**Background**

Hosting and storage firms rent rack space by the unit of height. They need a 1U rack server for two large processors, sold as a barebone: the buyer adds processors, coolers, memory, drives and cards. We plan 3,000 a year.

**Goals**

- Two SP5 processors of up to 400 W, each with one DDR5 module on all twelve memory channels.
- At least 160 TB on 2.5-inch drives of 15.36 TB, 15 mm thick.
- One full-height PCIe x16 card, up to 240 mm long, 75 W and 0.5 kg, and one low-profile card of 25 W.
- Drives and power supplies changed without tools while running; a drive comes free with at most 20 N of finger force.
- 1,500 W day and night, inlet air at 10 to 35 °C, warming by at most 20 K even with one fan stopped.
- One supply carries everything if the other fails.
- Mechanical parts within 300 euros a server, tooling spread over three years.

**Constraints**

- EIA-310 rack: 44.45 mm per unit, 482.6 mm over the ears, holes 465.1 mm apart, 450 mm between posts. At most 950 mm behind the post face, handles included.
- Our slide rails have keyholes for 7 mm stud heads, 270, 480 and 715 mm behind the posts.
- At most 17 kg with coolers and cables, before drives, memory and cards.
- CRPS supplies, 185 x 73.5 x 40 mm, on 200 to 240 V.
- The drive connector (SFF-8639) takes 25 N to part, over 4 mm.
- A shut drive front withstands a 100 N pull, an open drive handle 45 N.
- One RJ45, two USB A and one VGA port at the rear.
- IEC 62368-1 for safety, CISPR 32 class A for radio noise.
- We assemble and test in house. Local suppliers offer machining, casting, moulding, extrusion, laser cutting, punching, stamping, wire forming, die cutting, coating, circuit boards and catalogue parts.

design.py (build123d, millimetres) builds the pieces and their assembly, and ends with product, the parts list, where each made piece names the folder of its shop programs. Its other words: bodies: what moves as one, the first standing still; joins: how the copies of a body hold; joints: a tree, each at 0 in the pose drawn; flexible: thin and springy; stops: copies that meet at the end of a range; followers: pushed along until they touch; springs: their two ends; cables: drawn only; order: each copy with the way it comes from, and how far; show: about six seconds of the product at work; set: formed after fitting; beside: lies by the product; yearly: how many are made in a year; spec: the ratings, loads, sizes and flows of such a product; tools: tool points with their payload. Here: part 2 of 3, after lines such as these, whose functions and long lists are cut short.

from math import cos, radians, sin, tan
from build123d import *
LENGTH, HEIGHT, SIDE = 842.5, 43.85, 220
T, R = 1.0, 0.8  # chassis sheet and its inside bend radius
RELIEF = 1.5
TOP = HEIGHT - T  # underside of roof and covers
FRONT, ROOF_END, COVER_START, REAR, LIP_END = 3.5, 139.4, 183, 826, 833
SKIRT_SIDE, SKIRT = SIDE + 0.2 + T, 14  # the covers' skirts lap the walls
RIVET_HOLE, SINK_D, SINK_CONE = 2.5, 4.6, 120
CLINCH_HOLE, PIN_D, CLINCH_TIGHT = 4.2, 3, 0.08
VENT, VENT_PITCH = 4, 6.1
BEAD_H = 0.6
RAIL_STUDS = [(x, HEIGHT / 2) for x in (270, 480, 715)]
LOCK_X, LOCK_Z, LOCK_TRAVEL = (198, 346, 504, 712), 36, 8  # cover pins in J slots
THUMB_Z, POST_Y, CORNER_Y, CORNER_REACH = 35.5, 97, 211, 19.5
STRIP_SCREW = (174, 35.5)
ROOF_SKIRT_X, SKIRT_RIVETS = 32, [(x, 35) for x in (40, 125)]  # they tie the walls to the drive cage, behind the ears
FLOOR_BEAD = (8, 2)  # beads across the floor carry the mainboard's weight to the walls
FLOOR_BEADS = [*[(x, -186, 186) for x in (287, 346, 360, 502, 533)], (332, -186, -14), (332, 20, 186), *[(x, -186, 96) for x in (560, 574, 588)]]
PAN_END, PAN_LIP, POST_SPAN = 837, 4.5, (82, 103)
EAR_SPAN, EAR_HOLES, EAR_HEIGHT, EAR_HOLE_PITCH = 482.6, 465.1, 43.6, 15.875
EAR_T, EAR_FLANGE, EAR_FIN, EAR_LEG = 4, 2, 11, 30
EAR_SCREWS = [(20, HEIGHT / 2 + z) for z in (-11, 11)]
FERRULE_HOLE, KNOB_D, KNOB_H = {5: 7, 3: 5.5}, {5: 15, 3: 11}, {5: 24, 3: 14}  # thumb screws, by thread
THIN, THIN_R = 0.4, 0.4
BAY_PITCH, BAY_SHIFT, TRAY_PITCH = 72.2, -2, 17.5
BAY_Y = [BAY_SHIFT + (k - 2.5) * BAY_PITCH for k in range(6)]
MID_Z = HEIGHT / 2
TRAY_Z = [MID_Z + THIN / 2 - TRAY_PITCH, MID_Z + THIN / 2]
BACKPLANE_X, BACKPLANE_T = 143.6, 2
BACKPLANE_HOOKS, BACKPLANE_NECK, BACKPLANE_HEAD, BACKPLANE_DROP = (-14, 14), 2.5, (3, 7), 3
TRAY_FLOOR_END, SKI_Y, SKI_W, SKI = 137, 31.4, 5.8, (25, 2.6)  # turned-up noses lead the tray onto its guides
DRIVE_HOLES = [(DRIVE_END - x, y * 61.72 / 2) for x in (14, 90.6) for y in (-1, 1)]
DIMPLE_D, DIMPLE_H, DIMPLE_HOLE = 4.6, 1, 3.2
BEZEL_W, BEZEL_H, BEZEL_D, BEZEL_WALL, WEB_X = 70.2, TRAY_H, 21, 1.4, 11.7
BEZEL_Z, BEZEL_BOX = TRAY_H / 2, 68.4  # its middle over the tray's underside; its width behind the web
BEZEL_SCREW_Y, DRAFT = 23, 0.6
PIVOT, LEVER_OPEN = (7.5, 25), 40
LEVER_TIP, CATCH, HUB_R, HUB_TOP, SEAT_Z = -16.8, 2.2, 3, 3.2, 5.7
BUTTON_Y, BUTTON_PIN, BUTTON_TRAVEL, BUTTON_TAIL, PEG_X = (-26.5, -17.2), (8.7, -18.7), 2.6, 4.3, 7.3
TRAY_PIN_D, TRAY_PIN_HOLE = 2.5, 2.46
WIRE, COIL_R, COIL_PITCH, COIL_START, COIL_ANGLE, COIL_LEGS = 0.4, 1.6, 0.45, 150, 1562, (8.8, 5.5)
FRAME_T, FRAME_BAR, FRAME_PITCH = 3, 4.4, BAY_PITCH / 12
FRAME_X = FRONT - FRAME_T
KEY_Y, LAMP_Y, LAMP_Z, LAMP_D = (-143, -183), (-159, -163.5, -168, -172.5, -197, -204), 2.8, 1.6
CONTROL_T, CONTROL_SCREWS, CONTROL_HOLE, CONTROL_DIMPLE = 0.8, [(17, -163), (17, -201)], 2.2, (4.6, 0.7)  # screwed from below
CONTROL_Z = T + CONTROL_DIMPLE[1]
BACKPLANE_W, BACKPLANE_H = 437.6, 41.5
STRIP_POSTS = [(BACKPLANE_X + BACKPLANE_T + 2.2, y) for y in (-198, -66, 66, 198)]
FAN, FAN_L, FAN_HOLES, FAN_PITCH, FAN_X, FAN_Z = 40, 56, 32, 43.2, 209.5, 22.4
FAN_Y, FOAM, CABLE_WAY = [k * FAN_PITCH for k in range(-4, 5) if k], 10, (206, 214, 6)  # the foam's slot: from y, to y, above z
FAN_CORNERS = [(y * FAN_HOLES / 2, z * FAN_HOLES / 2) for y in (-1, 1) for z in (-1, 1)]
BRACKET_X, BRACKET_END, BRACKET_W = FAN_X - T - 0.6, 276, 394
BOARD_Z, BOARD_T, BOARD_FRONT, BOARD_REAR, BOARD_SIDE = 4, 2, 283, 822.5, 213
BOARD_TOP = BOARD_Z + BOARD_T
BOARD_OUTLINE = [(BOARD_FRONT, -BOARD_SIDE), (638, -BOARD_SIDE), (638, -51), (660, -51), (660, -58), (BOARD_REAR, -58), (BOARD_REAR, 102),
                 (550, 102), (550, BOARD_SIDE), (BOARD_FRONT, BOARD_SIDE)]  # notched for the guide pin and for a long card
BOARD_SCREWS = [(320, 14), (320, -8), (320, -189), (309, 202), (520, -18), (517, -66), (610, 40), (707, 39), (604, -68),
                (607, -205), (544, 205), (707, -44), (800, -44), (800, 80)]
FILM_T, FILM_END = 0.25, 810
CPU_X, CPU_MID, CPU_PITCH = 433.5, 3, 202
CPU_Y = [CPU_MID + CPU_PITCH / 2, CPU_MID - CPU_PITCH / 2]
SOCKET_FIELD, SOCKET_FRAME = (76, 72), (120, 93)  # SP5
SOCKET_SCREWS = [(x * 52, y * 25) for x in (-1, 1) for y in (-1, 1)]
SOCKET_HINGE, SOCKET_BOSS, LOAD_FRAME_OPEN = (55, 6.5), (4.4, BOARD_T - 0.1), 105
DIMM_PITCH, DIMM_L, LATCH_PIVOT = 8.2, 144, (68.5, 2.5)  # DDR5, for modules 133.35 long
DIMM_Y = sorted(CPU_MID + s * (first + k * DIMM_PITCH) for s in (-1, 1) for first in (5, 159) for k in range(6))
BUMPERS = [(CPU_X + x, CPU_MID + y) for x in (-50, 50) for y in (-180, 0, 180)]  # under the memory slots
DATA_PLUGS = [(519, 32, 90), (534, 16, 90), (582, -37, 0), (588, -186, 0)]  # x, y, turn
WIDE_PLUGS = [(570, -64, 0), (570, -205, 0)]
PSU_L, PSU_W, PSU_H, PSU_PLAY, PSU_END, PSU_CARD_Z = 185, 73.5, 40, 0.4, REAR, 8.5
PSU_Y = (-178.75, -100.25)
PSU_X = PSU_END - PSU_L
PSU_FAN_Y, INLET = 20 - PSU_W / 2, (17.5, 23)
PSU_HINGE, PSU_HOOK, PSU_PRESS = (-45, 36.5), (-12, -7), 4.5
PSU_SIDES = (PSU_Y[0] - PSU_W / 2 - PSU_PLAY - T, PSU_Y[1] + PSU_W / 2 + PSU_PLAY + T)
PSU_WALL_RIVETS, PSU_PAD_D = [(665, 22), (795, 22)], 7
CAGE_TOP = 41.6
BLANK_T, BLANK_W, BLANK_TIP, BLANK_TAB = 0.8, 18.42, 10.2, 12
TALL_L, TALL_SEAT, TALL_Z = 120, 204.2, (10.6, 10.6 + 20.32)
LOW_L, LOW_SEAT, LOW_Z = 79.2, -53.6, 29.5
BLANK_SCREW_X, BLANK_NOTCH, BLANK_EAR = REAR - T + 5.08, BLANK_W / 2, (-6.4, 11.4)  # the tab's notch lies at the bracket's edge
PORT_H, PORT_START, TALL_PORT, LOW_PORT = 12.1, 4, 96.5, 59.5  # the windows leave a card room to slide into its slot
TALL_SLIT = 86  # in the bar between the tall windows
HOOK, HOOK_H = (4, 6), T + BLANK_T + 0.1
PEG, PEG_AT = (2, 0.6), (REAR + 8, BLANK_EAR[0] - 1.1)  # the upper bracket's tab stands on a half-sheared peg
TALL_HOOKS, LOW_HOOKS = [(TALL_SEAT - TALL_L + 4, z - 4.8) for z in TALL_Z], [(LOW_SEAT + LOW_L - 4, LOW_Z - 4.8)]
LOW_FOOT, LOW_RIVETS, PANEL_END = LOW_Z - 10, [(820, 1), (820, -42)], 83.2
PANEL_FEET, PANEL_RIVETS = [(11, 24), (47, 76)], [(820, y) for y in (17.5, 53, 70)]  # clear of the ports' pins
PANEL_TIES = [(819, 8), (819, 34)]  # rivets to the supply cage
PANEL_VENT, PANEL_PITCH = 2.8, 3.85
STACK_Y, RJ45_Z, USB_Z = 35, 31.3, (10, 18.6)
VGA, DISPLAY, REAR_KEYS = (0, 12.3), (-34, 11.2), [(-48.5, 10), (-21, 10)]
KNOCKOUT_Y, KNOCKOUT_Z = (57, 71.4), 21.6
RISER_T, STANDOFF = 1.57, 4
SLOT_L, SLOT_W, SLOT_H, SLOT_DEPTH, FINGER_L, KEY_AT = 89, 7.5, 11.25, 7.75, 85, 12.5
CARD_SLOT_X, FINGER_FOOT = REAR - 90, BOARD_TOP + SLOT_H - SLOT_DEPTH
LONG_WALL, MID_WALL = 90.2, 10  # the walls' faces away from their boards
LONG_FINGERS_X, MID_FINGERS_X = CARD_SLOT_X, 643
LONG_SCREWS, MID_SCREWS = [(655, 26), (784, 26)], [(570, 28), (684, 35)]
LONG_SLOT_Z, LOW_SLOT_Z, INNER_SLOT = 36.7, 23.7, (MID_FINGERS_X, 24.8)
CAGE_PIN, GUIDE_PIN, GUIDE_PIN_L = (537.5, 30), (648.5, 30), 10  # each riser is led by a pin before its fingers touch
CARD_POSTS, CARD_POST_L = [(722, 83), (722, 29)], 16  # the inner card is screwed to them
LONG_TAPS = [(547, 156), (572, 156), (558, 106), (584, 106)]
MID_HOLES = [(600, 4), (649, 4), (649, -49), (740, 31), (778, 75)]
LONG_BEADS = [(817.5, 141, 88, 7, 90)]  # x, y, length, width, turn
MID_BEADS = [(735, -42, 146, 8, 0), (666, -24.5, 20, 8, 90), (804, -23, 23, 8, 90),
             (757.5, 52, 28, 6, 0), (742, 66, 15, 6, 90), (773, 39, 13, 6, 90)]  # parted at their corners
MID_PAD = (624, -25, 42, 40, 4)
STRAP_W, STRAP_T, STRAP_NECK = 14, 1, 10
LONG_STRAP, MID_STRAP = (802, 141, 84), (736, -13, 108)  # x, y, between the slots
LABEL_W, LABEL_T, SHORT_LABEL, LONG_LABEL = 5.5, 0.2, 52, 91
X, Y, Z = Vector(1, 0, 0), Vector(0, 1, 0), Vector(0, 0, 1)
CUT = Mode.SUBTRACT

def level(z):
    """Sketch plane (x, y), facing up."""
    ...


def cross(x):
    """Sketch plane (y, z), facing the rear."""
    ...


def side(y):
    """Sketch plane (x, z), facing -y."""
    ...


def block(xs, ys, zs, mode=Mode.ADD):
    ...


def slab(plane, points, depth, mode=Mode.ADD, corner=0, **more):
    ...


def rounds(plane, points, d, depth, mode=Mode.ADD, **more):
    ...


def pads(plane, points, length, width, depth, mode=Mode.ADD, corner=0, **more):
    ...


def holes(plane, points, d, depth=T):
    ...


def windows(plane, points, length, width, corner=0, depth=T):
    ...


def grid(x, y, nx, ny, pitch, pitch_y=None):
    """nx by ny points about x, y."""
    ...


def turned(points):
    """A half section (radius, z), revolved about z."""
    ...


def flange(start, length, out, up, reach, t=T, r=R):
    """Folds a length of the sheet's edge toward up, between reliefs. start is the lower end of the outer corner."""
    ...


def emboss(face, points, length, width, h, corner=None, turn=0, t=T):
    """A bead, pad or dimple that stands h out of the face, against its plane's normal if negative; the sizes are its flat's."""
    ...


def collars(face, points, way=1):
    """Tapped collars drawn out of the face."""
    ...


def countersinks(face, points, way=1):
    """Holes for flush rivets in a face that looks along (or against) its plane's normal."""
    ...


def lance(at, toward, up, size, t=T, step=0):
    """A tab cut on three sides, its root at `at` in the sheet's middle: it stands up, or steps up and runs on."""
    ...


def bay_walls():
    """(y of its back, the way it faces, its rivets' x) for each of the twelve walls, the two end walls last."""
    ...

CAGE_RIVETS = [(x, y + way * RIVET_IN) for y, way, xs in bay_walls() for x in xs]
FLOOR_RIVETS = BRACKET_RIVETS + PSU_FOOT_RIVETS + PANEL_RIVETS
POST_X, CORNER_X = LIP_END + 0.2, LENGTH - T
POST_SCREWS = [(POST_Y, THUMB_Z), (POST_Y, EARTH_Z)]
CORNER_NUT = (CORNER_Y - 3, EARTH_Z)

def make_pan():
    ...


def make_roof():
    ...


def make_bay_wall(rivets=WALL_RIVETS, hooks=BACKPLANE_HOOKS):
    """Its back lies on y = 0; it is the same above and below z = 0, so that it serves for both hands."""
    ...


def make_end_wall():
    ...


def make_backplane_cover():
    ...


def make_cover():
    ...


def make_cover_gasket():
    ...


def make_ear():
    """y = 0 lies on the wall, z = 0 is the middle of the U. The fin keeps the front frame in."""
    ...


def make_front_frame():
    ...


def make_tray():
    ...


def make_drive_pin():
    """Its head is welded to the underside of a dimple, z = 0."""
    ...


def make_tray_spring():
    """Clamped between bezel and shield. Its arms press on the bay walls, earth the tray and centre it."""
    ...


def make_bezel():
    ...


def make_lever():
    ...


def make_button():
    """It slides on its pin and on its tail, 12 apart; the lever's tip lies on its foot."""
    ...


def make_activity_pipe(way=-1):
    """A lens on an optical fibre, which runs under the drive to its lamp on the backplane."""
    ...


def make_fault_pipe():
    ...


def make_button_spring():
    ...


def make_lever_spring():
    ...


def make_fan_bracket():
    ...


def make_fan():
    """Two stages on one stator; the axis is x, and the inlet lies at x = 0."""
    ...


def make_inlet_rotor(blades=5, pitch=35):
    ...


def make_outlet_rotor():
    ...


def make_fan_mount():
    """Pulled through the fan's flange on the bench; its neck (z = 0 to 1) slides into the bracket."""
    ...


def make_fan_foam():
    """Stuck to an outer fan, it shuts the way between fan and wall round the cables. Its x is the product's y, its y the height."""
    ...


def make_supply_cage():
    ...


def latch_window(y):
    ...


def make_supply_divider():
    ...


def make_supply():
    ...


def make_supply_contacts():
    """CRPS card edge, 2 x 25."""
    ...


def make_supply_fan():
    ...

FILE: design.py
def make_supply_guard():
    with BuildPart() as guard:
        with BuildSketch(cross(0)):
            with Locations((PSU_FAN_Y, 20)):
                for d, mode in ((29, Mode.ADD), (27, CUT), (17, Mode.ADD), (15, CUT)):
                    Circle(d / 2, mode=mode)
                with PolarLocations(15, 4, 45):
                    Rectangle(15, 1)
        extrude(amount=1)
        rounds(cross(0), [(PSU_FAN_Y + y, 20 + z) for y, z in FAN_CORNERS], 6, 2)
    return guard.part

def make_supply_inlet():
    """IEC 60320 C14."""
    y, z = INLET
    with BuildPart() as inlet:
        pads(cross(-22), [INLET], 23, 31, 24)
        slab(cross(2), [(y + a, z + b) for a, b in ((8.15, -12.1), (8.15, 12.1), (-3.6, 12.1), (-8.15, 7.6), (-8.15, -7.6), (-3.6, -12.1))], -17, CUT)
        pads(cross(-15), [(y + 2, z - 7), (y + 2, z + 7)], 4, 2, 12)
        pads(cross(-15), [(y - 2, z)], 4, 2, 15)
    return inlet.part


def make_supply_latch():
    """A leaf spring with a hook."""
    (x, y), (a, b), t = PSU_HINGE, PSU_HOOK, 0.7
    with BuildPart() as latch:
        slab(level(15), [(x, y - t), (a, y - t), (b - t, y + 2.2 - t), (b - t, y - t), (4, y - t), (4, 26.5), (4 + t, 26.5), (4 + t, y), (b, y), (b, y + 2.4),
                         (b - 1, y + 2.4), (a - 0.3, y), (x, y)], 10)
    return latch.part


def make_supply_tab():
    with BuildPart() as tab:
        pads(side(29), [(19.7, 20)], 30, 19, 3.2, corner=2)
    return tab.part


# ---- Rear panel

def panel_vents():
    """Square vents wherever ports, bends and knockouts leave room."""
    taken = [(STACK_Y, RJ45_Z, 14, 13), *[(STACK_Y, z, 14, 6.6) for z in USB_Z], (*VGA, 28.4, 9.6), (*DISPLAY, 15.4, 10.4),
             *[(y, z, 5.4, 5.4) for y, z in REAR_KEYS], (-21, 31, 93.2, 23.6), (sum(KNOCKOUT_Y) / 2, KNOCKOUT_Z, 29.8, 26.6),
             *[((a + b) / 2, T, b - a + 2 * RELIEF, 6) for a, b in PANEL_FEET]]
    clear = PANEL_VENT + 2 * T - 0.01
    return [(y, z) for y, z in grid(10.7, 20.8, 35, 10, PANEL_PITCH)
            if not any(abs(y - a) < (w + clear) / 2 and abs(z - b) < (h + clear) / 2 for a, b, w, h in taken)]


def make_rear_panel():
    """The low slot's frame drops into its notch."""
    face, start, top = cross(REAR), PSU_SIDES[1], CAGE_TOP - T
    left, right, sill = LOW_SEAT - 1.1, LOW_SEAT + LOW_L, LOW_FOOT - 0.3
    with BuildPart() as panel:
        slab(face, [(start, T), (PANEL_END, T), (PANEL_END, top), (right, top), (right, sill), (left, sill), (left, top), (start, top)], -T)
        for a, b in PANEL_FEET:
            flange((REAR, a, T), b - a, -Z, -X, 11)
        flange((REAR, start, T), top - T, -Y, -X, 16)
        flange((REAR - T, PANEL_END, T), top - T, Y, X, POST_X - REAR)
        holes(level(T), PANEL_RIVETS, RIVET_HOLE)
        holes(side(start), PANEL_TIES, RIVET_HOLE)
        latch_window(start)
        windows(face, [(STACK_Y, RJ45_Z)], 14, 13)
        windows(face, [(STACK_Y, z) for z in USB_Z], 14, 6.6)
        windows(face, [VGA], 19, 9.6, 2)
        holes(face, grid(*VGA, 2, 1, 25), 3.4)
        windows(face, [DISPLAY], 15.4, 10.4)
        holes(face, REAR_KEYS, 5.4)
        windows(face, grid(sum(KNOCKOUT_Y) / 2, KNOCKOUT_Z, 3, 1, KNOCKOUT_Y[1] - KNOCKOUT_Y[0]), T, 26.6)
        windows(face, grid(sum(KNOCKOUT_Y) / 2, KNOCKOUT_Z, 2, 2, KNOCKOUT_Y[1] - KNOCKOUT_Y[0], 25.6), 11, T)
        windows(face, panel_vents() + [p for y in KNOCKOUT_Y for p in grid(y, KNOCKOUT_Z, 3, 6, PANEL_PITCH)], PANEL_VENT, PANEL_VENT)
    return panel.part


def card_seats(seat, way, heights, port, hooks):
    """A slot frame's windows, the hooks for the brackets' tips, the hole for the screw and the peg."""
    windows(cross(REAR), [(seat - way * (PORT_START + port / 2), z) for z in heights], port, PORT_H)
    for y, z in hooks:
        lance((REAR - T / 2, y, z - HOOK[1] / 2), Z, -X, HOOK, step=HOOK_H)
    holes(side(seat), [(BLANK_SCREW_X, heights[0] + BLANK_NOTCH)], CLINCH_HOLE)
    for y, mode in ((seat, Mode.ADD), (seat - way * T, CUT)):
        rounds(side(y), [(PEG_AT[0], heights[-1] + PEG_AT[1])], PEG[0], -way * PEG[1], mode)


def make_tall_frame():
    """It lifts out with the long cage, and so do the cards' brackets."""
    start, top = PANEL_END + 0.4, CAGE_TOP - T
    with BuildPart() as frame:
        slab(cross(REAR), [(start, T), (TALL_SEAT, T), (TALL_SEAT, top - R - T), (TALL_SEAT - 2, top - R - T), (TALL_SEAT - 2, top), (start, top)], -T)
        flange((REAR - T, start, top), TALL_SEAT - R - 2 * T - start, Z, X, 6)
        block((REAR + 4, LIP_END), (POST_SPAN[1] + 2, TALL_SEAT - R - 2 * T), (top - T, top))
        flange((REAR - T, TALL_SEAT, T), top - R - 2 * T - RELIEF, Y, X, BLANK_TAB)
        card_seats(TALL_SEAT, 1, TALL_Z, TALL_PORT, TALL_HOOKS)
        windows(cross(REAR), [(TALL_SEAT - PORT_START - TALL_SLIT / 2, sum(TALL_Z) / 2)], TALL_SLIT, T)
    return frame.part


def make_low_frame():
    top, end, horn = CAGE_TOP - T, LOW_SEAT + LOW_L - 0.3, TOP - 0.2
    with BuildPart() as frame:
        slab(cross(REAR), [(LOW_SEAT, LOW_FOOT), (end, LOW_FOOT), (end, top), (LOW_SEAT + 4, top), (LOW_SEAT + 4, horn), (LOW_SEAT, horn)], -T)
        flange((REAR, LOW_SEAT + 4 + RELIEF, top), 66, Z, -X, 11)
        flange((REAR - T, LOW_SEAT, LOW_FOOT), horn - LOW_FOOT, -Y, X, BLANK_TAB)
        holes(level(top), LOW_RIVETS, RIVET_HOLE)
        card_seats(LOW_SEAT, -1, [LOW_Z], LOW_PORT, LOW_HOOKS)
    return frame.part


def make_card_retainer():
    """The lower bracket's screw draws it onto both tall brackets' tabs."""
    z = TALL_Z[0] + BLANK_NOTCH
    with BuildPart() as retainer:
        pads(side(TALL_SEAT + BLANK_T), [(BLANK_SCREW_X + 1, z + 3)], 10, 28, -T)
        holes(side(TALL_SEAT + BLANK_T), [(BLANK_SCREW_X, z)], 3.2)
    return retainer.part

def make_tall_blank(length=TALL_L, columns=15, way=1):
    """PCIe bracket: its outer face lies on x = 0, the underside of its tab on y = 0."""
    w, tip, shoulder = BLANK_W / 2, BLANK_TIP / 2, 7.3 - length
    with BuildPart() as blank:
        slab(cross(0), [(BLANK_T, -w), (BLANK_T, w), (shoulder + w - tip, w), (shoulder, tip), (-length, tip), (-length, -tip), (shoulder, -tip),
                        (shoulder + w - tip, -w)], -BLANK_T)
        near, far = (way * z for z in BLANK_EAR)
        flange((-BLANK_T, BLANK_T, min(near, way * w)), w - BLANK_EAR[0], Y, X, BLANK_TAB + BLANK_T, BLANK_T)
        block((-BLANK_T, 0), (-2 * BLANK_T, BLANK_T), (near, -way * w), CUT)
        block((BLANK_T + 0.8, BLANK_TAB), (0, BLANK_T), (way * w, far))
        windows(side(0), [(BLANK_SCREW_X - REAR + T, way * (BLANK_NOTCH + 1.3))], 3.4, 6)
        holes(cross(0), [(-8.5 - 6 * i - 3 * (j % 2), 1.8 * (j - 2.5)) for i in range(columns) for j in range(6)], 2.4)
    return blank.part


def make_low_blank():
    return make_tall_blank(LOW_L, 9, -1)


# ---- Riser cages. Their straps lie in slots.

def strap_slots(strap, turn):
    x, y, span = strap
    size = (STRAP_NECK + 0.6, 3) if turn else (3, STRAP_NECK + 0.6)
    windows(level(CAGE_TOP), grid(x, y, 2 - turn, 1 + turn, span), *size)


def pin_slot(plane, pin, foot):
    """Open downward, with a funnel."""
    (x, z), w = pin, PIN_D / 2 + 0.25
    outline = [(w, z + PIN_D / 2 + 0.2), (w, foot + 2), (w + 2, foot)]
    slab(plane.offset(-T), [(x + a, b) for a, b in outline] + [(x - a, b) for a, b in outline[::-1]], 2 * T, CUT)

def make_long_cage():
    top, wall = level(CAGE_TOP), SIDE - T - 0.2
    with BuildPart() as cage:
        slab(top, [(525, LONG_WALL), (REAR, LONG_WALL), (REAR, 105), (LIP_END, 105), (LIP_END, TALL_SEAT - 4), (REAR - 2.5, TALL_SEAT - 4),
                   (REAR - 2.5, 207), (809, 207), (770, 160), (678, 160), (550, 213), (550, wall), (525, wall)], -T)
        flange((556, LONG_WALL, CAGE_TOP), REAR - 4 - 556, -Y, -Z, 22)
        flange((525, wall, CAGE_TOP), 25, Y, -Z, 24)
        pin_slot(side(wall), CAGE_PIN, CAGE_TOP - 24)
        holes(side(LONG_WALL), LONG_SCREWS, CLINCH_HOLE)
        windows(top, [(722, LONG_WALL + STANDOFF + RISER_T / 2)], 132, RISER_T + 0.6)
        collars(level(CAGE_TOP - T), LONG_TAPS, -1)
        holes(top, [(650, 103), (668, 103)], 3)
        windows(top, [(x, y) for x, y in grid(774, 137.5, 6, 10, VENT_PITCH) if y < 149 or y - x < -622], VENT, VENT)
        for x, y, length, width, turn in LONG_BEADS:
            emboss(level(CAGE_TOP - T), [(x, y)], length, width, -BEAD_H, turn=turn)
        strap_slots(LONG_STRAP, 1)
    return cage.part


MID_VENTS = ["####.####", "#########", "....#####", "....#####", "##..#####", "##..#####", "##..#####"] + ["######"] * 5 + [""] * 4 + ["######"]


def make_mid_cage():
    top, edge = level(CAGE_TOP), MID_WALL + T
    x, y, length, width, corner = MID_PAD
    with BuildPart() as cage:
        slab(top, [(544, -11), (598, -11), (598, -55), (REAR - 2.5, -55), (REAR - 2.5, LOW_SEAT + 4.5), (LIP_END, LOW_SEAT + 4.5), (LIP_END, 20),
                   (REAR, 20), (REAR, 82), (746, 82), (746, 89), (716, 89), (716, 19), (692, 19), (692, edge), (560, edge), (560, 19), (544, 19)], -T)
        flange((560 + RELIEF, edge, CAGE_TOP), 132 - 2 * RELIEF, Y, -Z, 20)
        holes(side(edge), MID_SCREWS, CLINCH_HOLE)
        flange((GUIDE_PIN[0] - 7, -55, CAGE_TOP), 14, -Y, -Z, 24)
        pin_slot(side(-55), GUIDE_PIN, CAGE_TOP - 24)
        holes(top, MID_HOLES, 2.5)
        holes(top, CARD_POSTS, CLINCH_HOLE)
        countersinks(top, LOW_RIVETS)
        windows(top, [(806, 12)], 20, 14, 3)
        windows(top, [(758 + i * VENT_PITCH, 68.5 - j * VENT_PITCH) for j, row in enumerate(MID_VENTS) for i, c in enumerate(row) if c == "#"], VENT, VENT)
        emboss(level(CAGE_TOP - T), [(x, y)], length, width, -BEAD_H, corner)
        for x, y, length, width, turn in MID_BEADS:
            emboss(level(CAGE_TOP - T), [(x, y)], length, width, -BEAD_H, turn=turn)
        strap_slots(MID_STRAP, 0)
    return cage.part


def make_long_strap(span=LONG_STRAP[2]):
    """Lies on z = 0; its necks pass the slots, and its heads spread under the plate."""
    with BuildPart() as strap:
        pads(level(0), [(0, 0)], span - 3, STRAP_W, STRAP_T, corner=2.5)
        for way in (-1, 1):
            block((way * (span / 2 - 2), way * (span / 2 + 1.2)), (-STRAP_NECK / 2, STRAP_NECK / 2), (0, STRAP_T))
            block((way * span / 2, way * (span / 2 + 1.2)), (-STRAP_NECK / 2, STRAP_NECK / 2), (-T - 0.1, 0))
            block((way * span / 2, way * (span / 2 + 4)), (-STRAP_W / 2, STRAP_W / 2), (-T - 0.1 - STRAP_T, -T - 0.1))
    return strap.part


def make_mid_strap():
    return make_long_strap(MID_STRAP[2])


def make_short_label(length=SHORT_LABEL):
    with BuildPart() as label:
        with BuildSketch():
            SlotOverall(length, LABEL_W)
        extrude(amount=LABEL_T)
    return label.part


def make_long_label():
    return make_short_label(LONG_LABEL)


def make_film():
    width, h = FLOOR_BEAD
    feet = [p for a, b in PANEL_FEET for p in ((REAR - 2, a - 0.5), (814, a - 0.5), (814, b + 0.5), (REAR - 2, b + 0.5))]
    with BuildPart() as film:
        slab(level(T), [(BOARD_FRONT - 4, -BOARD_SIDE), (636, -BOARD_SIDE), (636, -50), (797, -50), (797, -59), (REAR - 2, -59), *feet[:-2],
                        (814, 90), (FILM_END, 90), (FILM_END, BOARD_SIDE), (BOARD_FRONT - 4, BOARD_SIDE)], FILM_T, corner=1.5)
        holes(level(T), BOARD_SCREWS, 5.5)
        holes(level(T), BUMPERS, 11)
        for x, y0, y1 in FLOOR_BEADS:
            windows(level(T), [(x, (y0 + y1) / 2)], width + 2 * h + 0.4, y1 - y0 + 2 * h + 0.4, 2)
    return film.part


# ---- Boards: underside on z = 0. The risers' x runs forward from the rear panel, their y is the height.

def make_mainboard():
    with BuildPart() as board:
        slab(level(0), BOARD_OUTLINE, BOARD_T, corner=2)
        holes(level(0), BOARD_SCREWS, 3.4, BOARD_T)
        holes(level(0), [(CPU_X + a, y + b) for y in CPU_Y for a, b in SOCKET_SCREWS], SOCKET_BOSS[0] + 0.4, BOARD_T)
    return board.part


def make_backplane():
    above, below = BACKPLANE_NECK / 2 + 0.4, BACKPLANE_HEAD[1] / 2 + BACKPLANE_DROP + 0.4
    slots = [(-y - BAY_PITCH / 2, MID_Z + z + (above - below) / 2) for y in BAY_Y[:-1] for z in BACKPLANE_HOOKS]
    with BuildPart() as board:
        pads(level(0), [(0, T + BACKPLANE_H / 2)], BACKPLANE_W, BACKPLANE_H, BACKPLANE_T, corner=1)
        windows(level(0), [(-y, TRAY_Z[1] + 13.6) for y in BAY_Y], 56, 9.4, 2, BACKPLANE_T)
        for k, y in enumerate(BAY_Y):
            length = 40 if k in (1, 4) else 56  # short beside the power headers
            windows(level(0), [(length / 2 - 35 - y, TRAY_Z[0] + 13.4)], length, 9, 2, BACKPLANE_T)
        windows(level(0), [(-y - SKI_Y, TRAY_Z[1] - 1) for y in BAY_Y], 7.2, 6.4, 0.5, BACKPLANE_T)  # for the trays' keys
        windows(level(0), [(-y - SKI_Y - 1, T) for y in BAY_Y], 9.2, 2 * (TRAY_Z[0] + 2.2 - T), 0.5, BACKPLANE_T)
        windows(level(0), [(-BAY_Y[0] + 22, T)], 10, 4.8, 1, BACKPLANE_T)  # for the control cable
        windows(level(0), slots, 2, above + below, 0.5, BACKPLANE_T)
        windows(level(0), [(x, T) for x, _ in slots[::2]], 2, 4, depth=BACKPLANE_T)  # the lower slots are open
    return board.part


def make_control_board():
    with BuildPart() as board:
        slab(level(0), [(FRONT + 0.1, -208), (36, -208), (36, -157), (7.7, -157), (7.7, -139), (FRONT + 0.1, -139)], CONTROL_T, corner=1)
        holes(level(0), CONTROL_SCREWS, CONTROL_HOLE)
    return board.part


def riser(outline, fingers_x, screws):
    """A riser board with x16 fingers under its lower edge."""
    x, foot = REAR - fingers_x, FINGER_FOOT
    with BuildPart() as board:
        slab(level(0), [(REAR - a, b) for a, b in outline], RISER_T)
        block((x - FINGER_L / 2, x + FINGER_L / 2), (foot, 18), (0, RISER_T))
        block((x - FINGER_L / 2 + KEY_AT - 0.95, x - FINGER_L / 2 + KEY_AT + 0.95), (foot, 18), (0, RISER_T), CUT)
        fillet([e for e in board.edges().filter_by(Axis.Z) if e.center().Y > foot + 1], 0.6)
        holes(level(0), [(REAR - a, b) for a, b in screws], 3.4, RISER_T)
    return board.part


def make_long_riser():
    return riser([(648, 18), (791, 18), (791, 40), (787.5, 40), (787.5, 41.4), (656.5, 41.4), (656.5, 40), (648, 40)], LONG_FINGERS_X, LONG_SCREWS)


def make_mid_riser():
    return riser([(546, 18), (812, 18), (812, 39.4), (546, 39.4)], MID_FINGERS_X, MID_SCREWS)


# ---- Bought parts that are soldered: they stand on z = 0

def make_card_slot():
    with BuildPart() as slot:
        pads(level(0), [(0, 0)], SLOT_L, SLOT_W, SLOT_H)
        pads(level(SLOT_H), [(0, 0)], FINGER_L + 0.3, RISER_T + 0.2, -SLOT_DEPTH, CUT)
        pads(level(SLOT_H), [(0, 0)], FINGER_L + 2.3, RISER_T + 2.2, -1, CUT, taper=45)
        pads(level(0), [(FINGER_L / 2 - KEY_AT, 0)], 1.7, SLOT_W, SLOT_H - 1)
    return slot.part


def make_dimm_slot():
    end = LATCH_PIVOT[0] - 1.6
    with BuildPart() as slot:
        slab(side(3.25), [(-end - 4, 0), (end + 4, 0), (end + 4, 5), (end, 5), (end, 15), (end - 3, 15), (end - 5, 6), (5 - end, 6), (3 - end, 15),
                          (-end, 15), (-end, 5), (-end - 4, 5)], 6.5)
        block((-end, end), (-0.75, 0.75), (2, 15), CUT)
        pads(level(2), [(1.5, 0)], 1.4, 1.5, 3.6)  # the key
        pads(level(0.6), grid(0, 0, 2, 1, 2 * end + 4), 4, 3.2, 5, CUT)
        rounds(side(3.25), [(way * LATCH_PIVOT[0], LATCH_PIVOT[1]) for way in (-1, 1)], 1, 6.5)
    return slot.part


def make_dimm_latch():
    x, z = LATCH_PIVOT
    with BuildPart() as latch:
        slab(side(1.5), [(x - 1, z - 1.2), (x + 1.2, z - 1.2), (x + 1.5, 15.2), (x - 1.5, 15.2), (x - 1.5, z + 1)], 3)
        slab(side(2.7), [(x - 3, 15.2), (x + 1.5, 15.2), (DIMM_L / 2, 18), (DIMM_L / 2, 20), (x - 3, 19)], 5.4)
        holes(side(0), [LATCH_PIVOT], 1.1, 2)
    return latch.part


def make_socket():
    (length, width), h = SOCKET_FIELD, 4
    with BuildPart() as socket:
        pads(level(0), [(0, 0)], length + 4, width + 4, h + 1.5)
        pads(level(h), [(0, 0)], length, width, 2, CUT)
        for size in ((2.4, width), (length, 1.2), (12, 17)):  # between the four contact fields
            pads(level(h), [(0, 0)], *size, -2.5, CUT)
    return socket.part


def make_socket_frame():
    (length, width), (x, z) = SOCKET_FRAME, SOCKET_HINGE
    with BuildPart() as frame:
        pads(level(0), [(0, 0)], length, width, 3, corner=3)
        windows(level(0), [(0, 0)], SOCKET_FIELD[0] + 5, SOCKET_FIELD[1] + 5, depth=3)
        rounds(level(3), SOCKET_SCREWS, 6.5, 1)
        holes(level(0), SOCKET_SCREWS, 3.4, 4)
        studs = grid(0, 0, 2, 2, 93, 62) + grid(0, 0, 1, 2, 1, 86)  # for the heat sink
        rounds(level(3), studs, 5, 6)
        holes(level(9), studs, 3, 4)
        pads(level(3), grid(x, 0, 1, 2, 1, 30), 6, 2, z, corner=0.5)
        rounds(side(15), [(x, z)], 2, 30)
        rounds(level(3), [(-49.5, 0)], 7, 3)
    return frame.part


def make_load_frame():
    x, z = SOCKET_HINGE
    with BuildPart() as frame:
        slab(level(6), [(-55, -12), (-46, -24), (-41, -24), (-41, -34), (-37, -39), (37, -39), (41, -34), (41, -24), (47, -18), (47, -13), (x, -13),
                        (x, 13), (47, 13), (47, 18), (41, 24), (41, 34), (37, 39), (-37, 39), (-41, 34), (-41, 24), (-46, 24), (-55, 12)], 1.5)
        windows(level(6), [(0, 0)], 74, 66, 2, 2)
        rounds(side(13.8), [(x, z)], 4.6, 27.6)
        holes(side(0), [(x, z)], 2.1, 14)
        rounds(level(7.5), [(-49.5, 0)], 6.5, 2)  # its captive screw
    return frame.part


def make_socket_tab():
    with BuildPart() as tab:
        pads(level(3), [(0, 0)], 5, 5, 5, corner=0.8)
    return tab.part


def make_backplate():
    """Its bosses stand in the board; the studs for the heat sink are drawn on the frame."""
    with BuildPart() as plate:
        pads(level(0), [(0, 0)], *SOCKET_FRAME, -2.5, corner=3)
        windows(level(0), [(0, 0)], 70, 66, 3, 3)
        rounds(level(0), SOCKET_SCREWS, *SOCKET_BOSS)
        holes(level(0), SOCKET_SCREWS, 3, 3)
    return plate.part


def make_supply_socket():
    """CRPS 2 x 25 card edge, at right angles; its mouth lies on x = 0."""
    z = T + PSU_CARD_Z - BOARD_TOP
    with BuildPart() as socket:
        block((-23, 0), (-35, 35), (0, 8))
        pads(cross(0), [(0, z)], 64.4, 1.8, -12, CUT)
        pads(cross(0), [(0, z)], 67.4, 4.8, -1.5, CUT, taper=45)
    return socket.part


def make_data_plug(length=26):
    """A cable's plug in its receptacle."""
    with BuildPart() as plug:
        pads(level(0), [(0, 0)], length, 7, 5)
        pads(level(5), [(0, 0)], length + 4, 9, 8, corner=1)
    return plug.part


def make_wide_plug():
    return make_data_plug(50)


def make_pull_tab():
    with BuildPart() as tab:
        slab(level(13), [(0, -4.5), (9, -4.5), (9, -2), (15, -2), (15, 9), (-5, 9), (-5, -2), (0, -2)], 0.4)
    return tab.part


def make_port_stack():
    """RJ45 over two USB A; its face lies on x = 0."""
    with BuildPart() as stack:
        block((-27, 0), (-9, 9), (0, RJ45_Z + 7.5 - BOARD_TOP))
        z = RJ45_Z - BOARD_TOP - 2.5
        for w, lift, h in ((11.9, 0, 6.9), (6.3, 4.2, 1.6), (3.5, 5.7, 1.6)):
            pads(cross(0), [(0, z + lift)], w, h, -16, CUT)
        pads(cross(0), [(0, z - BOARD_TOP) for z in USB_Z], 12.5, 5.12, -9, CUT)
    return stack.part


def make_usb_tongue():
    with BuildPart() as tongue:
        block((-9, -0.4), (-5.55, 5.55), (0.1, 1.95))
    return tongue.part


VGA_SHELL = [(-7.2, -4), (7.2, -4), (8.4, 4), (-8.4, 4)]


def make_vga_shell():
    """DE-15; its flange lies on x = 0, its middle on z = 0."""
    with BuildPart() as shell:
        block((-12, 0), (-15.4, 15.4), (BOARD_TOP - VGA[1], 5.4))
        slab(cross(0), VGA_SHELL, 6, corner=2)
        slab(cross(0), [(0.92 * y, 0.85 * z) for y, z in VGA_SHELL], 6, CUT, corner=1.6)
        rounds(cross(0), grid(0, 0, 2, 1, 25), 3, 5)
        holes(cross(5), grid(0, 0, 2, 1, 25), 2, 4)
    return shell.part


def make_vga_insert():
    with BuildPart() as insert:
        slab(cross(0), [(0.92 * y, 0.85 * z) for y, z in VGA_SHELL], 6.2, corner=1.6)
        holes(cross(6), [p for row in (-1, 0, 1) for p in grid(0.57 - abs(row) * 1.14, 2 * row, 5, 1, 2.29)], 1, 4)
    return insert.part


def make_display():
    with BuildPart() as display:
        block((-8, 0.8), (-7.5, 7.5), (0.2, 10.2))
        block((-8, -3), (-7.5, 7.5), (0, 0.2))
        pads(cross(0.8), grid(0, 5.2, 2, 3, 7, 3.6), 3, 0.6, -0.2, CUT)
        pads(cross(0.8), [p for y in (-3.5, 3.5) for p in grid(y, 5.2, 2, 2, 4, 3.6)], 0.6, 2.6, -0.2, CUT)
    return display.part


def make_rear_key():
    with BuildPart() as key:
        block((-9, -2), (-3.7, 3.7), (0, 7.5))
        rounds(cross(-2), [(0, REAR_KEYS[0][1] - BOARD_TOP)], 5, 4)
    return key.part


def make_front_key():
    with BuildPart() as key:
        block((FRONT + 0.2, FRONT + 3.4), (-2.3, 2.3), (0, 1.4))
        block((0, FRONT + 0.2), (-2.2, 2.2), (0.2, 1.2))
        block((0, FRONT - 0.2), (-2.2, 2.2), (-0.9, 1.5))
    return key.part


def make_light_pipe():
    with BuildPart() as pipe:
        turned([(0, -FRAME_T), (LAMP_D / 2 + 0.01, -FRAME_T), (LAMP_D / 2 + 0.01, 0), (1.1, 0), (0.9, 0.3), (0, 0.3)])
    return pipe.part


# ---- Fasteners

def make_cage_rivet(grip=T + THIN, head=((0.7, 0), (SINK_D / 2 - 0.02, 0), (1.2, -0.62))):
    """Flush at z = 0, rolled over behind the grip."""
    with BuildPart() as rivet:
        turned([*head, (1.2, -grip), (1.9, -grip), (1.6, -grip - 0.6), (0.7, -grip - 0.6)])
    return rivet.part


def make_chassis_rivet():
    return make_cage_rivet(2 * T)


def make_skirt_rivet():
    return make_cage_rivet(2 * T, ((0.7, 0.6), (2, 0.6), (2.3, 0), (1.2, 0)))


def screw(d, length, head, head_h, sunk=False):
    with BuildPart() as part:
        top = [(d / 2, -head_h), (head / 2, 0), (0, 0)] if sunk else [(d / 2, 0), (head / 2, 0), (head / 2, head_h * 0.45), (head * 0.29, head_h), (0, head_h)]
        turned([(0, -length), (d / 2 - 0.3, -length), (d / 2, 0.3 - length)] + top)
        for size in ((d, d / 4), (d / 4, d)):
            pads(level(0 if sunk else head_h), [(0, 0)], *size, -head_h * 0.6, CUT)
    return part.part


def make_standoff(length=STANDOFF):
    with BuildPart() as standoff:
        turned([(1.5, 0), (CLINCH_HOLE / 2, 0), (CLINCH_HOLE / 2, length), (1.5, length)])
    return standoff.part


def make_solder_nut():
    with BuildPart() as nut:
        turned([(1, 0), (2.1, 0), (2.1, 1.6), (1, 1.6)])
    return nut.part


def make_bumper():
    with BuildPart() as bumper:
        turned([(0, 0), (5, 0), (4.2, -3), (0, -3)])
    return bumper.part


def make_clinch_nut():
    with BuildPart() as nut:
        turned([(1.5, -0.9), (CLINCH_HOLE / 2, -0.9), (CLINCH_HOLE / 2, 0), (3.15, 0), (3.15, 1.5), (1.5, 1.5)])
    return nut.part


def make_pin(d=PIN_D + CLINCH_TIGHT, length=4):
    with BuildPart() as pin:
        turned([(0, 0), (d / 2 - 0.2, 0), (d / 2, 0.2), (d / 2, length - 0.2), (d / 2 - 0.2, length), (0, length)])
    return pin.part

def make_rail_stud():
    r = (CLINCH_HOLE + CLINCH_TIGHT) / 2
    with BuildPart() as stud:
        turned([(0, -T), (r, -T), (r, 0), (2.5, 0), (2.5, 3), (3.5, 3), (3.5, 4.5), (0, 4.5)])
    return stud.part


def make_ferrule(d, sheet):
    """It stands on the sheet's face, z = 0, and its bore is too narrow for the thumb screw's thread."""
    r, neck = (FERRULE_HOLE[d] + CLINCH_TIGHT) / 2, KNOB_H[d] - 6
    with BuildPart() as ferrule:
        turned([(d / 2 - 0.4, -sheet), (r, -sheet), (r, 0), (4.3, 0), (4.3, neck), (d / 2 - 0.4, neck)])
    return ferrule.part


def make_thumb_screw(d, sheet, reach):
    top, waist = KNOB_H[d], d / 2 - 0.5
    with BuildPart() as part:
        turned([(0, -reach), (d / 2, -reach), (d / 2, -sheet), (waist, -sheet), (waist, top - 6), (3.4, top - 6), (3.4, top), (0, top)])
        for size in ((4, 0.9), (0.9, 4)):
            pads(level(top), [(0, 0)], *size, -1.5, CUT)
    return part.part


def make_knob(d):
    r, top, length = KNOB_D[d] / 2, KNOB_H[d], KNOB_D[d] - 1
    with BuildPart() as knob:
        turned([(4.4, top - length), (r, top - length), (r, top - 0.8), (r - 0.8, top), (3.38, top), (3.38, top - 5.8), (4.4, top - 5.8)])
        with BuildSketch(level(top)):
            with PolarLocations(r + 0.1, 18):
                Circle(0.4)
        extrude(amount=-length, mode=CUT)
    return knob.part


def toward(point, way):
    """A place whose z points that way."""
    return Plane(point, z_dir=way).location


COVER_PLACE = Pos(900, 0, SKIRT - HEIGHT)
BAYS = [(y, z) for z in TRAY_Z for y in BAY_Y]
BEZELS = [Pos(0, y, z + BEZEL_Z) for y, z in BAYS]

SUPPLIES = [Pos(PSU_END, y, T) for y in PSU_Y]
SOCKETS = [Pos(CPU_X, y, BOARD_TOP) for y in CPU_Y]
EARS = [Pos(0, SIDE, MID_Z), Pos(0, -SIDE, MID_Z) * Rot(180, 0, 0)]
EAR_THUMBS = [toward((-EAR_FLANGE, way * EAR_HOLES / 2, MID_Z), -X) for way in (1, -1)]
COVER_THUMBS = [COVER_PLACE * toward(p, X) for p in ((POST_X + T, POST_Y, THUMB_Z), (LENGTH, CORNER_Y, THUMB_Z))]
LONG_Y, MID_Y = LONG_WALL + STANDOFF, MID_WALL + STANDOFF  # the riser boards' undersides
LONG_BOARD, MID_BOARD = (Plane((REAR, y, 0), x_dir=-X, z_dir=Y).location for y in (LONG_Y, MID_Y))
LONG_STRAP_PLACE, MID_STRAP_PLACE = Pos(*LONG_STRAP[:2], CAGE_TOP) * Rot(0, 0, 90), Pos(*MID_STRAP[:2], CAGE_TOP)
PORTS = Pos(REAR - T, 0, BOARD_TOP)
BLANK_SEATS = [(Vector(BLANK_SCREW_X, y, z + BLANK_NOTCH), way) for y, z, way in ((TALL_SEAT, TALL_Z[0], Y), (LOW_SEAT, LOW_Z, -Y))]

if __name__ == "__main__":
    bay_wall, end_wall, cage_rivet, chassis_rivet = make_bay_wall(), make_end_wall(), make_cage_rivet(), make_chassis_rivet()
    ear_standoff, standoff, post, card_post = make_standoff(3), make_standoff(), make_standoff(6), make_standoff(CARD_POST_L)
    pin, rail_stud, bumper, skirt_rivet = make_pin(), make_rail_stud(), make_bumper(), make_skirt_rivet()
    board_screw, short_screw, socket_screw = screw(3, 5, 5.6, 2.4), screw(3, 5, 5.7, 1.65), screw(3, 8, 5.7, 1.65)
    ear_screw, wafer_screw, bezel_screw = screw(3, 5, 6.72, 1.86, True), screw(2, 3.5, 4, 0.6), screw(2.2, 6.5, 4.2, 1.8)
    ear, ear_knob, ear_ferrule, ear_thumb = make_ear(), make_knob(5), make_ferrule(5, EAR_FLANGE), make_thumb_screw(5, EAR_FLANGE, 10)
    cover_knob, cover_ferrule, cover_thumb = make_knob(3), make_ferrule(3, T), make_thumb_screw(3, T, 5)
    tray, bezel, lever, button = make_tray(), make_bezel(), make_lever(), make_button()
    tray_pin, button_spring, lever_spring = make_pin(TRAY_PIN_D, 16), make_button_spring(), make_lever_spring()
    drive_pin = make_drive_pin()
    tray_spring, activity_pipe, fault_pipe, solder_nut = make_tray_spring(), make_activity_pipe(), make_fault_pipe(), make_solder_nut()
    fan, inlet_rotor, outlet_rotor, fan_mount = make_fan(), make_inlet_rotor(), make_outlet_rotor(), make_fan_mount()
    supply, supply_fan, supply_guard = make_supply(), make_supply_fan(), make_supply_guard()
    supply_inlet, supply_latch, supply_socket = make_supply_inlet(), make_supply_latch(), make_supply_socket()
    supply_tab, supply_contacts = make_supply_tab(), make_supply_contacts()
    socket, socket_frame, load_frame = make_socket(), make_socket_frame(), make_load_frame()
    socket_tab, backplate, dimm_slot, dimm_latch = make_socket_tab(), make_backplate(), make_dimm_slot(), make_dimm_latch()
    card_slot, data_plug, wide_plug, pull_tab = make_card_slot(), make_data_plug(), make_wide_plug(), make_pull_tab()
    usb_tongue, rear_key, front_key, light_pipe = make_usb_tongue(), make_rear_key(), make_front_key(), make_light_pipe()
    tall_blank, short_label, fan_foam = make_tall_blank(), make_short_label(), make_fan_foam()
    wall_places = [Pos(0, y, MID_Z) * Rot(0 if way > 0 else 180, 0, 0) for y, way, _ in bay_walls()]
    assembly = Compound(children=[
        Pos() * make_pan(),  # Pan-1
        *[Pos(x, y, 0) * standoff for x, y in BOARD_SCREWS],  # Board standoff
        *[toward((x, way * SIDE, z), Y * way) * rail_stud for way in (1, -1) for x, z in RAIL_STUDS],  # Rail stud
        toward((CAGE_PIN[0], SIDE, CAGE_PIN[1]), -Y) * pin,  # Cage pin-1
        toward((CORNER_X, *CORNER_NUT), X) * make_clinch_nut(),  # Corner nut-1
        *[toward((x, way * (SIDE - T), z), Y * way) * ear_standoff for way in (1, -1) for x, z in EAR_SCREWS],  # Ear standoff
        *[toward((STRIP_SCREW[0], way * SIDE, STRIP_SCREW[1]), Y * -way) * standoff for way in (1, -1)],  # Pan standoff
        *[toward((POST_X, y, z), -X) * standoff for y, z in POST_SCREWS],  # Pan standoff
        toward((CORNER_X, CORNER_Y, THUMB_Z), -X) * standoff,  # Pan standoff-5
        toward((POST_X, *POST_SCREWS[1]), X) * board_screw,  # Earth screw-1
        Pos() * make_film(),  # Film-1
        *[toward((x, y, T), -Z) * bumper for x, y in BUMPERS],  # Bumper
        *[place * bay_wall for place in wall_places[:-2]],  # Bay wall
        *[place * end_wall for place in wall_places[-2:]],  # End wall
        Pos() * make_roof(),  # Roof-1
        *[toward((x, y, z), way) * cage_rivet for z, way in ((0, -Z), (HEIGHT, Z)) for x, y in CAGE_RIVETS],  # Cage rivet
        *[toward((x, y, 0), -Z) * chassis_rivet for x, y in FLOOR_RIVETS],  # Chassis rivet
        *[toward((x, -SIDE, z), -Y) * chassis_rivet for x, z in PSU_WALL_RIVETS],  # Chassis rivet
        *[toward((x, PSU_SIDES[1] - T, z), -Y) * chassis_rivet for x, z in PANEL_TIES],  # Chassis rivet
        *[toward((x, way * (SIDE + T), z), Y * way) * skirt_rivet for way in (1, -1) for x, z in SKIRT_RIVETS],  # Skirt rivet
        Pos(0, 0, CONTROL_Z) * make_control_board(),  # Control board-1
        *[Pos(0, y, CONTROL_Z + CONTROL_T) * front_key for y in KEY_Y],  # Front key
        *[Pos(x, y, CONTROL_Z + CONTROL_T) * solder_nut for x, y in CONTROL_SCREWS],  # Control nut
        *[toward((x, y, CONTROL_Z - T), -Z) * wafer_screw for x, y in CONTROL_SCREWS],  # Control screw
        Pos() * make_front_frame(),  # Front frame-1
        *[toward((FRAME_X, y, LAMP_Z), -X) * light_pipe for y in LAMP_Y],  # Light pipe
        *[place * ear for place in EARS],  # Ear
        *[toward((x, way * (SIDE + EAR_T), z), Y * way) * ear_screw for way in (1, -1) for x, z in EAR_SCREWS],  # Ear screw
        *[place * ear_ferrule for place in EAR_THUMBS],  # Ear ferrule
        *[place * ear_thumb for place in EAR_THUMBS],  # Ear thumb screw
        *[place * ear_knob for place in EAR_THUMBS],  # Ear knob
        Plane((BACKPLANE_X + BACKPLANE_T, 0, 0), x_dir=-Y, z_dir=-X).location * make_backplane(),  # Backplane-1
        Pos() * make_backplane_cover(),  # Backplane cover-1
        *[toward((x, y, HEIGHT), -Z) * post for x, y in STRIP_POSTS],  # Backplane post
        *[toward((STRIP_SCREW[0], way * SKIRT_SIDE, STRIP_SCREW[1]), Y * way) * short_screw for way in (1, -1)],  # Cover screw
        *[Pos(x, y + across, z + DIMPLE_H) * drive_pin for y, z in BAYS for x, across in DRIVE_HOLES[:2]],  # Drive pin
        *[Pos(0, y, z) * tray for y, z in BAYS],  # Tray
        *[place * bezel for place in BEZELS],  # Bezel
        *[place * tray_spring for place in BEZELS],  # Tray spring
        *[place * activity_pipe for place in BEZELS],  # Activity pipe
        *[place * fault_pipe for place in BEZELS],  # Fault pipe
        *[place * toward((BEZEL_D + THIN, way * BEZEL_SCREW_Y, 0), X) * bezel_screw for place in BEZELS for way in (1, -1)],  # Bezel screw
        *[place * lever for place in BEZELS],  # Lever
        *[place * button for place in BEZELS],  # Button
        *[place * Pos(*at, -8) * tray_pin for place in BEZELS for at in (PIVOT, BUTTON_PIN)],  # Tray pin
        *[place * Pos(*PIVOT, HUB_TOP + 0.25) * Rot(0, 0, COIL_START) * lever_spring for place in BEZELS],  # Lever spring
        *[place * toward((PEG_X, BUTTON_Y[0], 0), -Y) * button_spring for place in BEZELS],  # Button spring
        Pos() * make_fan_bracket(),  # Fan bracket-1
        *[toward((BRACKET_X, y + a, FAN_Z + b), X) * fan_mount for y in FAN_Y for a, b in FAN_CORNERS],  # Fan mount
        *[Pos(FAN_X, y, FAN_Z) * fan for y in FAN_Y],  # Fan
        *[toward((FAN_X + 13.5, y, FAN_Z), X) * inlet_rotor for y in FAN_Y],  # Inlet rotor
        *[toward((FAN_X + FAN_L - 13.5, y, FAN_Z), X) * outlet_rotor for y in FAN_Y],  # Outlet rotor
        *[Plane((FAN_X + FAN_L - FOAM / 2, 0, 0), Y * way, X * way).location * fan_foam for way in (-1, 1)],  # Fan foam
        Pos() * make_supply_divider(),  # Supply divider-1
        Pos() * make_supply_cage(),  # Supply cage-1
        toward((GUIDE_PIN[0], PSU_SIDES[1] - T, GUIDE_PIN[1]), Y) * make_pin(length=GUIDE_PIN_L),  # Guide pin-1
        *[place * supply for place in SUPPLIES],  # Supply
        *[place * supply_contacts for place in SUPPLIES],  # Supply contacts
        *[place * supply_fan for place in SUPPLIES],  # Supply blower
        *[place * supply_guard for place in SUPPLIES],  # Supply guard
        *[place * supply_inlet for place in SUPPLIES],  # Supply inlet
        *[place * supply_latch for place in SUPPLIES],  # Supply latch
        *[place * supply_tab for place in SUPPLIES],  # Supply tab
        Pos() * make_rear_panel(),  # Rear panel-1
        Pos() * make_tall_frame(),  # Tall frame-1
        Pos() * make_low_frame(),  # Low frame-1
        *[Pos(x, y, CAGE_TOP) * chassis_rivet for x, y in LOW_RIVETS],  # Frame rivet
        Pos() * make_card_retainer(),  # Card retainer-1
        *[Pos(REAR - T, TALL_SEAT, z) * tall_blank for z in TALL_Z],  # Tall blank
        Pos(REAR - T, LOW_SEAT, LOW_Z) * Rot(180, 0, 0) * make_low_blank(),  # Low blank-1
        *[toward(seat, -way) * standoff for seat, way in BLANK_SEATS],  # Panel standoff
        *[toward(seat + way * (BLANK_T + retainer), way) * short_screw for (seat, way), retainer in zip(BLANK_SEATS, (T, 0))],  # Blank screw
        Pos(0, 0, BOARD_Z) * make_mainboard(),  # Mainboard-1
        *[Pos(x, y, BOARD_TOP) * board_screw for x, y in BOARD_SCREWS],  # Board screw
        *[place * socket for place in SOCKETS],  # Processor socket
        *[place * socket_frame for place in SOCKETS],  # Socket frame
        *[place * load_frame for place in SOCKETS],  # Load frame
        *[place * Pos(-56.5, y) * socket_tab for place in SOCKETS for y in (-42.5, 42.5)],  # Socket tab
        *[place * Pos(0, 0, -BOARD_T) * backplate for place in SOCKETS],  # Backplate
        *[place * Pos(x, y, 4) * socket_screw for place in SOCKETS for x, y in SOCKET_SCREWS],  # Socket screw
        *[Pos(CPU_X, y, BOARD_TOP) * dimm_slot for y in DIMM_Y],  # Memory slot
        *[Pos(CPU_X, y, BOARD_TOP) * Rot(0, 0, turn) * dimm_latch for y in DIMM_Y for turn in (0, 180)],  # Memory latch
        *[Pos(PSU_X - 0.2, y, BOARD_TOP) * supply_socket for y in PSU_Y],  # Supply socket
        *[Pos(x, y + RISER_T / 2, BOARD_TOP) * card_slot for x, y in ((LONG_FINGERS_X, LONG_Y), (MID_FINGERS_X, MID_Y))],  # Riser socket
        *[Pos(x, y, BOARD_TOP) * Rot(0, 0, turn) * data_plug for x, y, turn in DATA_PLUGS],  # Data plug
        *[Pos(x, y, BOARD_TOP) * Rot(0, 0, turn) * wide_plug for x, y, turn in WIDE_PLUGS],  # Wide plug
        *[Pos(x, y, BOARD_TOP) * Rot(0, 0, turn) * pull_tab for x, y, turn in WIDE_PLUGS],  # Pull tab
        PORTS * Pos(0, STACK_Y) * make_port_stack(),  # Port stack-1
        *[Pos(REAR - T, STACK_Y, z) * usb_tongue for z in USB_Z],  # USB tongue
        Pos(REAR - T, *VGA) * make_vga_shell(),  # VGA shell-1
        Pos(REAR - T, *VGA) * make_vga_insert(),  # VGA insert-1
        PORTS * Pos(0, DISPLAY[0]) * make_display(),  # Code display-1
        *[PORTS * Pos(0, y) * rear_key for y, _ in REAR_KEYS],  # Rear key
        Pos() * make_long_cage(),  # Long cage-1
        Pos() * make_mid_cage(),  # Mid cage-1
        *[toward((x, y, CAGE_TOP), -Z) * card_post for x, y in CARD_POSTS],  # Card post
        LONG_BOARD * make_long_riser(),  # Long riser-1
        MID_BOARD * make_mid_riser(),  # Mid riser-1
        *[toward((x, y, z), Y) * standoff for y, at in ((LONG_WALL, LONG_SCREWS), (MID_WALL, MID_SCREWS)) for x, z in at],  # Riser standoff
        *[toward((x, y + RISER_T, z), Y) * board_screw for y, at in ((LONG_Y, LONG_SCREWS), (MID_Y, MID_SCREWS)) for x, z in at],  # Riser screw
        Plane((CARD_SLOT_X, LONG_Y + RISER_T, LONG_SLOT_Z), X, Y).location * card_slot,  # Card slot-1
        Plane((INNER_SLOT[0], MID_Y + RISER_T, INNER_SLOT[1]), X, Y).location * card_slot,  # Card slot-2
        Plane((CARD_SLOT_X, MID_Y, LOW_SLOT_Z), X, -Y).location * card_slot,  # Card slot-3
        LONG_STRAP_PLACE * make_long_strap(),  # Long strap-1
        MID_STRAP_PLACE * make_mid_strap(),  # Mid strap-1

        Pos(537, 123, CAGE_TOP) * Rot(0, 0, 90) * short_label,  # Short label-1
        LONG_STRAP_PLACE * Pos(0, 0, STRAP_T) * short_label,  # Short label-2
        MID_STRAP_PLACE * Pos(0, 0, STRAP_T) * make_long_label(),  # Long label-1
        COVER_PLACE * make_cover(),  # Cover-1
        COVER_PLACE * make_cover_gasket(),  # Cover gasket-1
        *[COVER_PLACE * toward((x, way * SKIRT_SIDE, LOCK_Z), Y * -way) * pin for way in (1, -1) for x in LOCK_X],  # Cover pin
        *[place * cover_ferrule for place in COVER_THUMBS],  # Cover ferrule
        *[place * cover_thumb for place in COVER_THUMBS],  # Cover thumb screw
        *[place * cover_knob for place in COVER_THUMBS],  # Cover knob
    ])


def copies(piece, last, first=1, step=1):
    return [f"{piece}-{k}" for k in range(first, last + 1, step)]


def made(name, material, finish, **more):
    return {name: {"folder": name.lower().replace(" ", "_"), "material": material, "finish": finish, **more}}


def unit(bought, more=None, **parts):
    """The parts of a bought unit: name=(material, finish, grams)."""
    return {name.replace("_", " "): {"bought": bought, "material": material, "finish": finish, "grams": grams, **(more or {}).get(name, {})}
            for name, (material, finish, grams) in parts.items()}


def thread(male, d, pitch, start, end):
    return {"male": male, "d": d, "pitch": pitch, "from": list(start), "to": list(end)}


def put(names, way=None, travel=60, **more):
    return {"put": names, **({"from": list(way), "travel": travel} if way else {}), **more}


def joint(name, kind, on, at, axis, limits=None, **more):
    return {"name": name, "type": kind, "on": on, "moves": name, "at": list(at), "axis": list(axis), **({"range": limits} if limits else {}), **more}
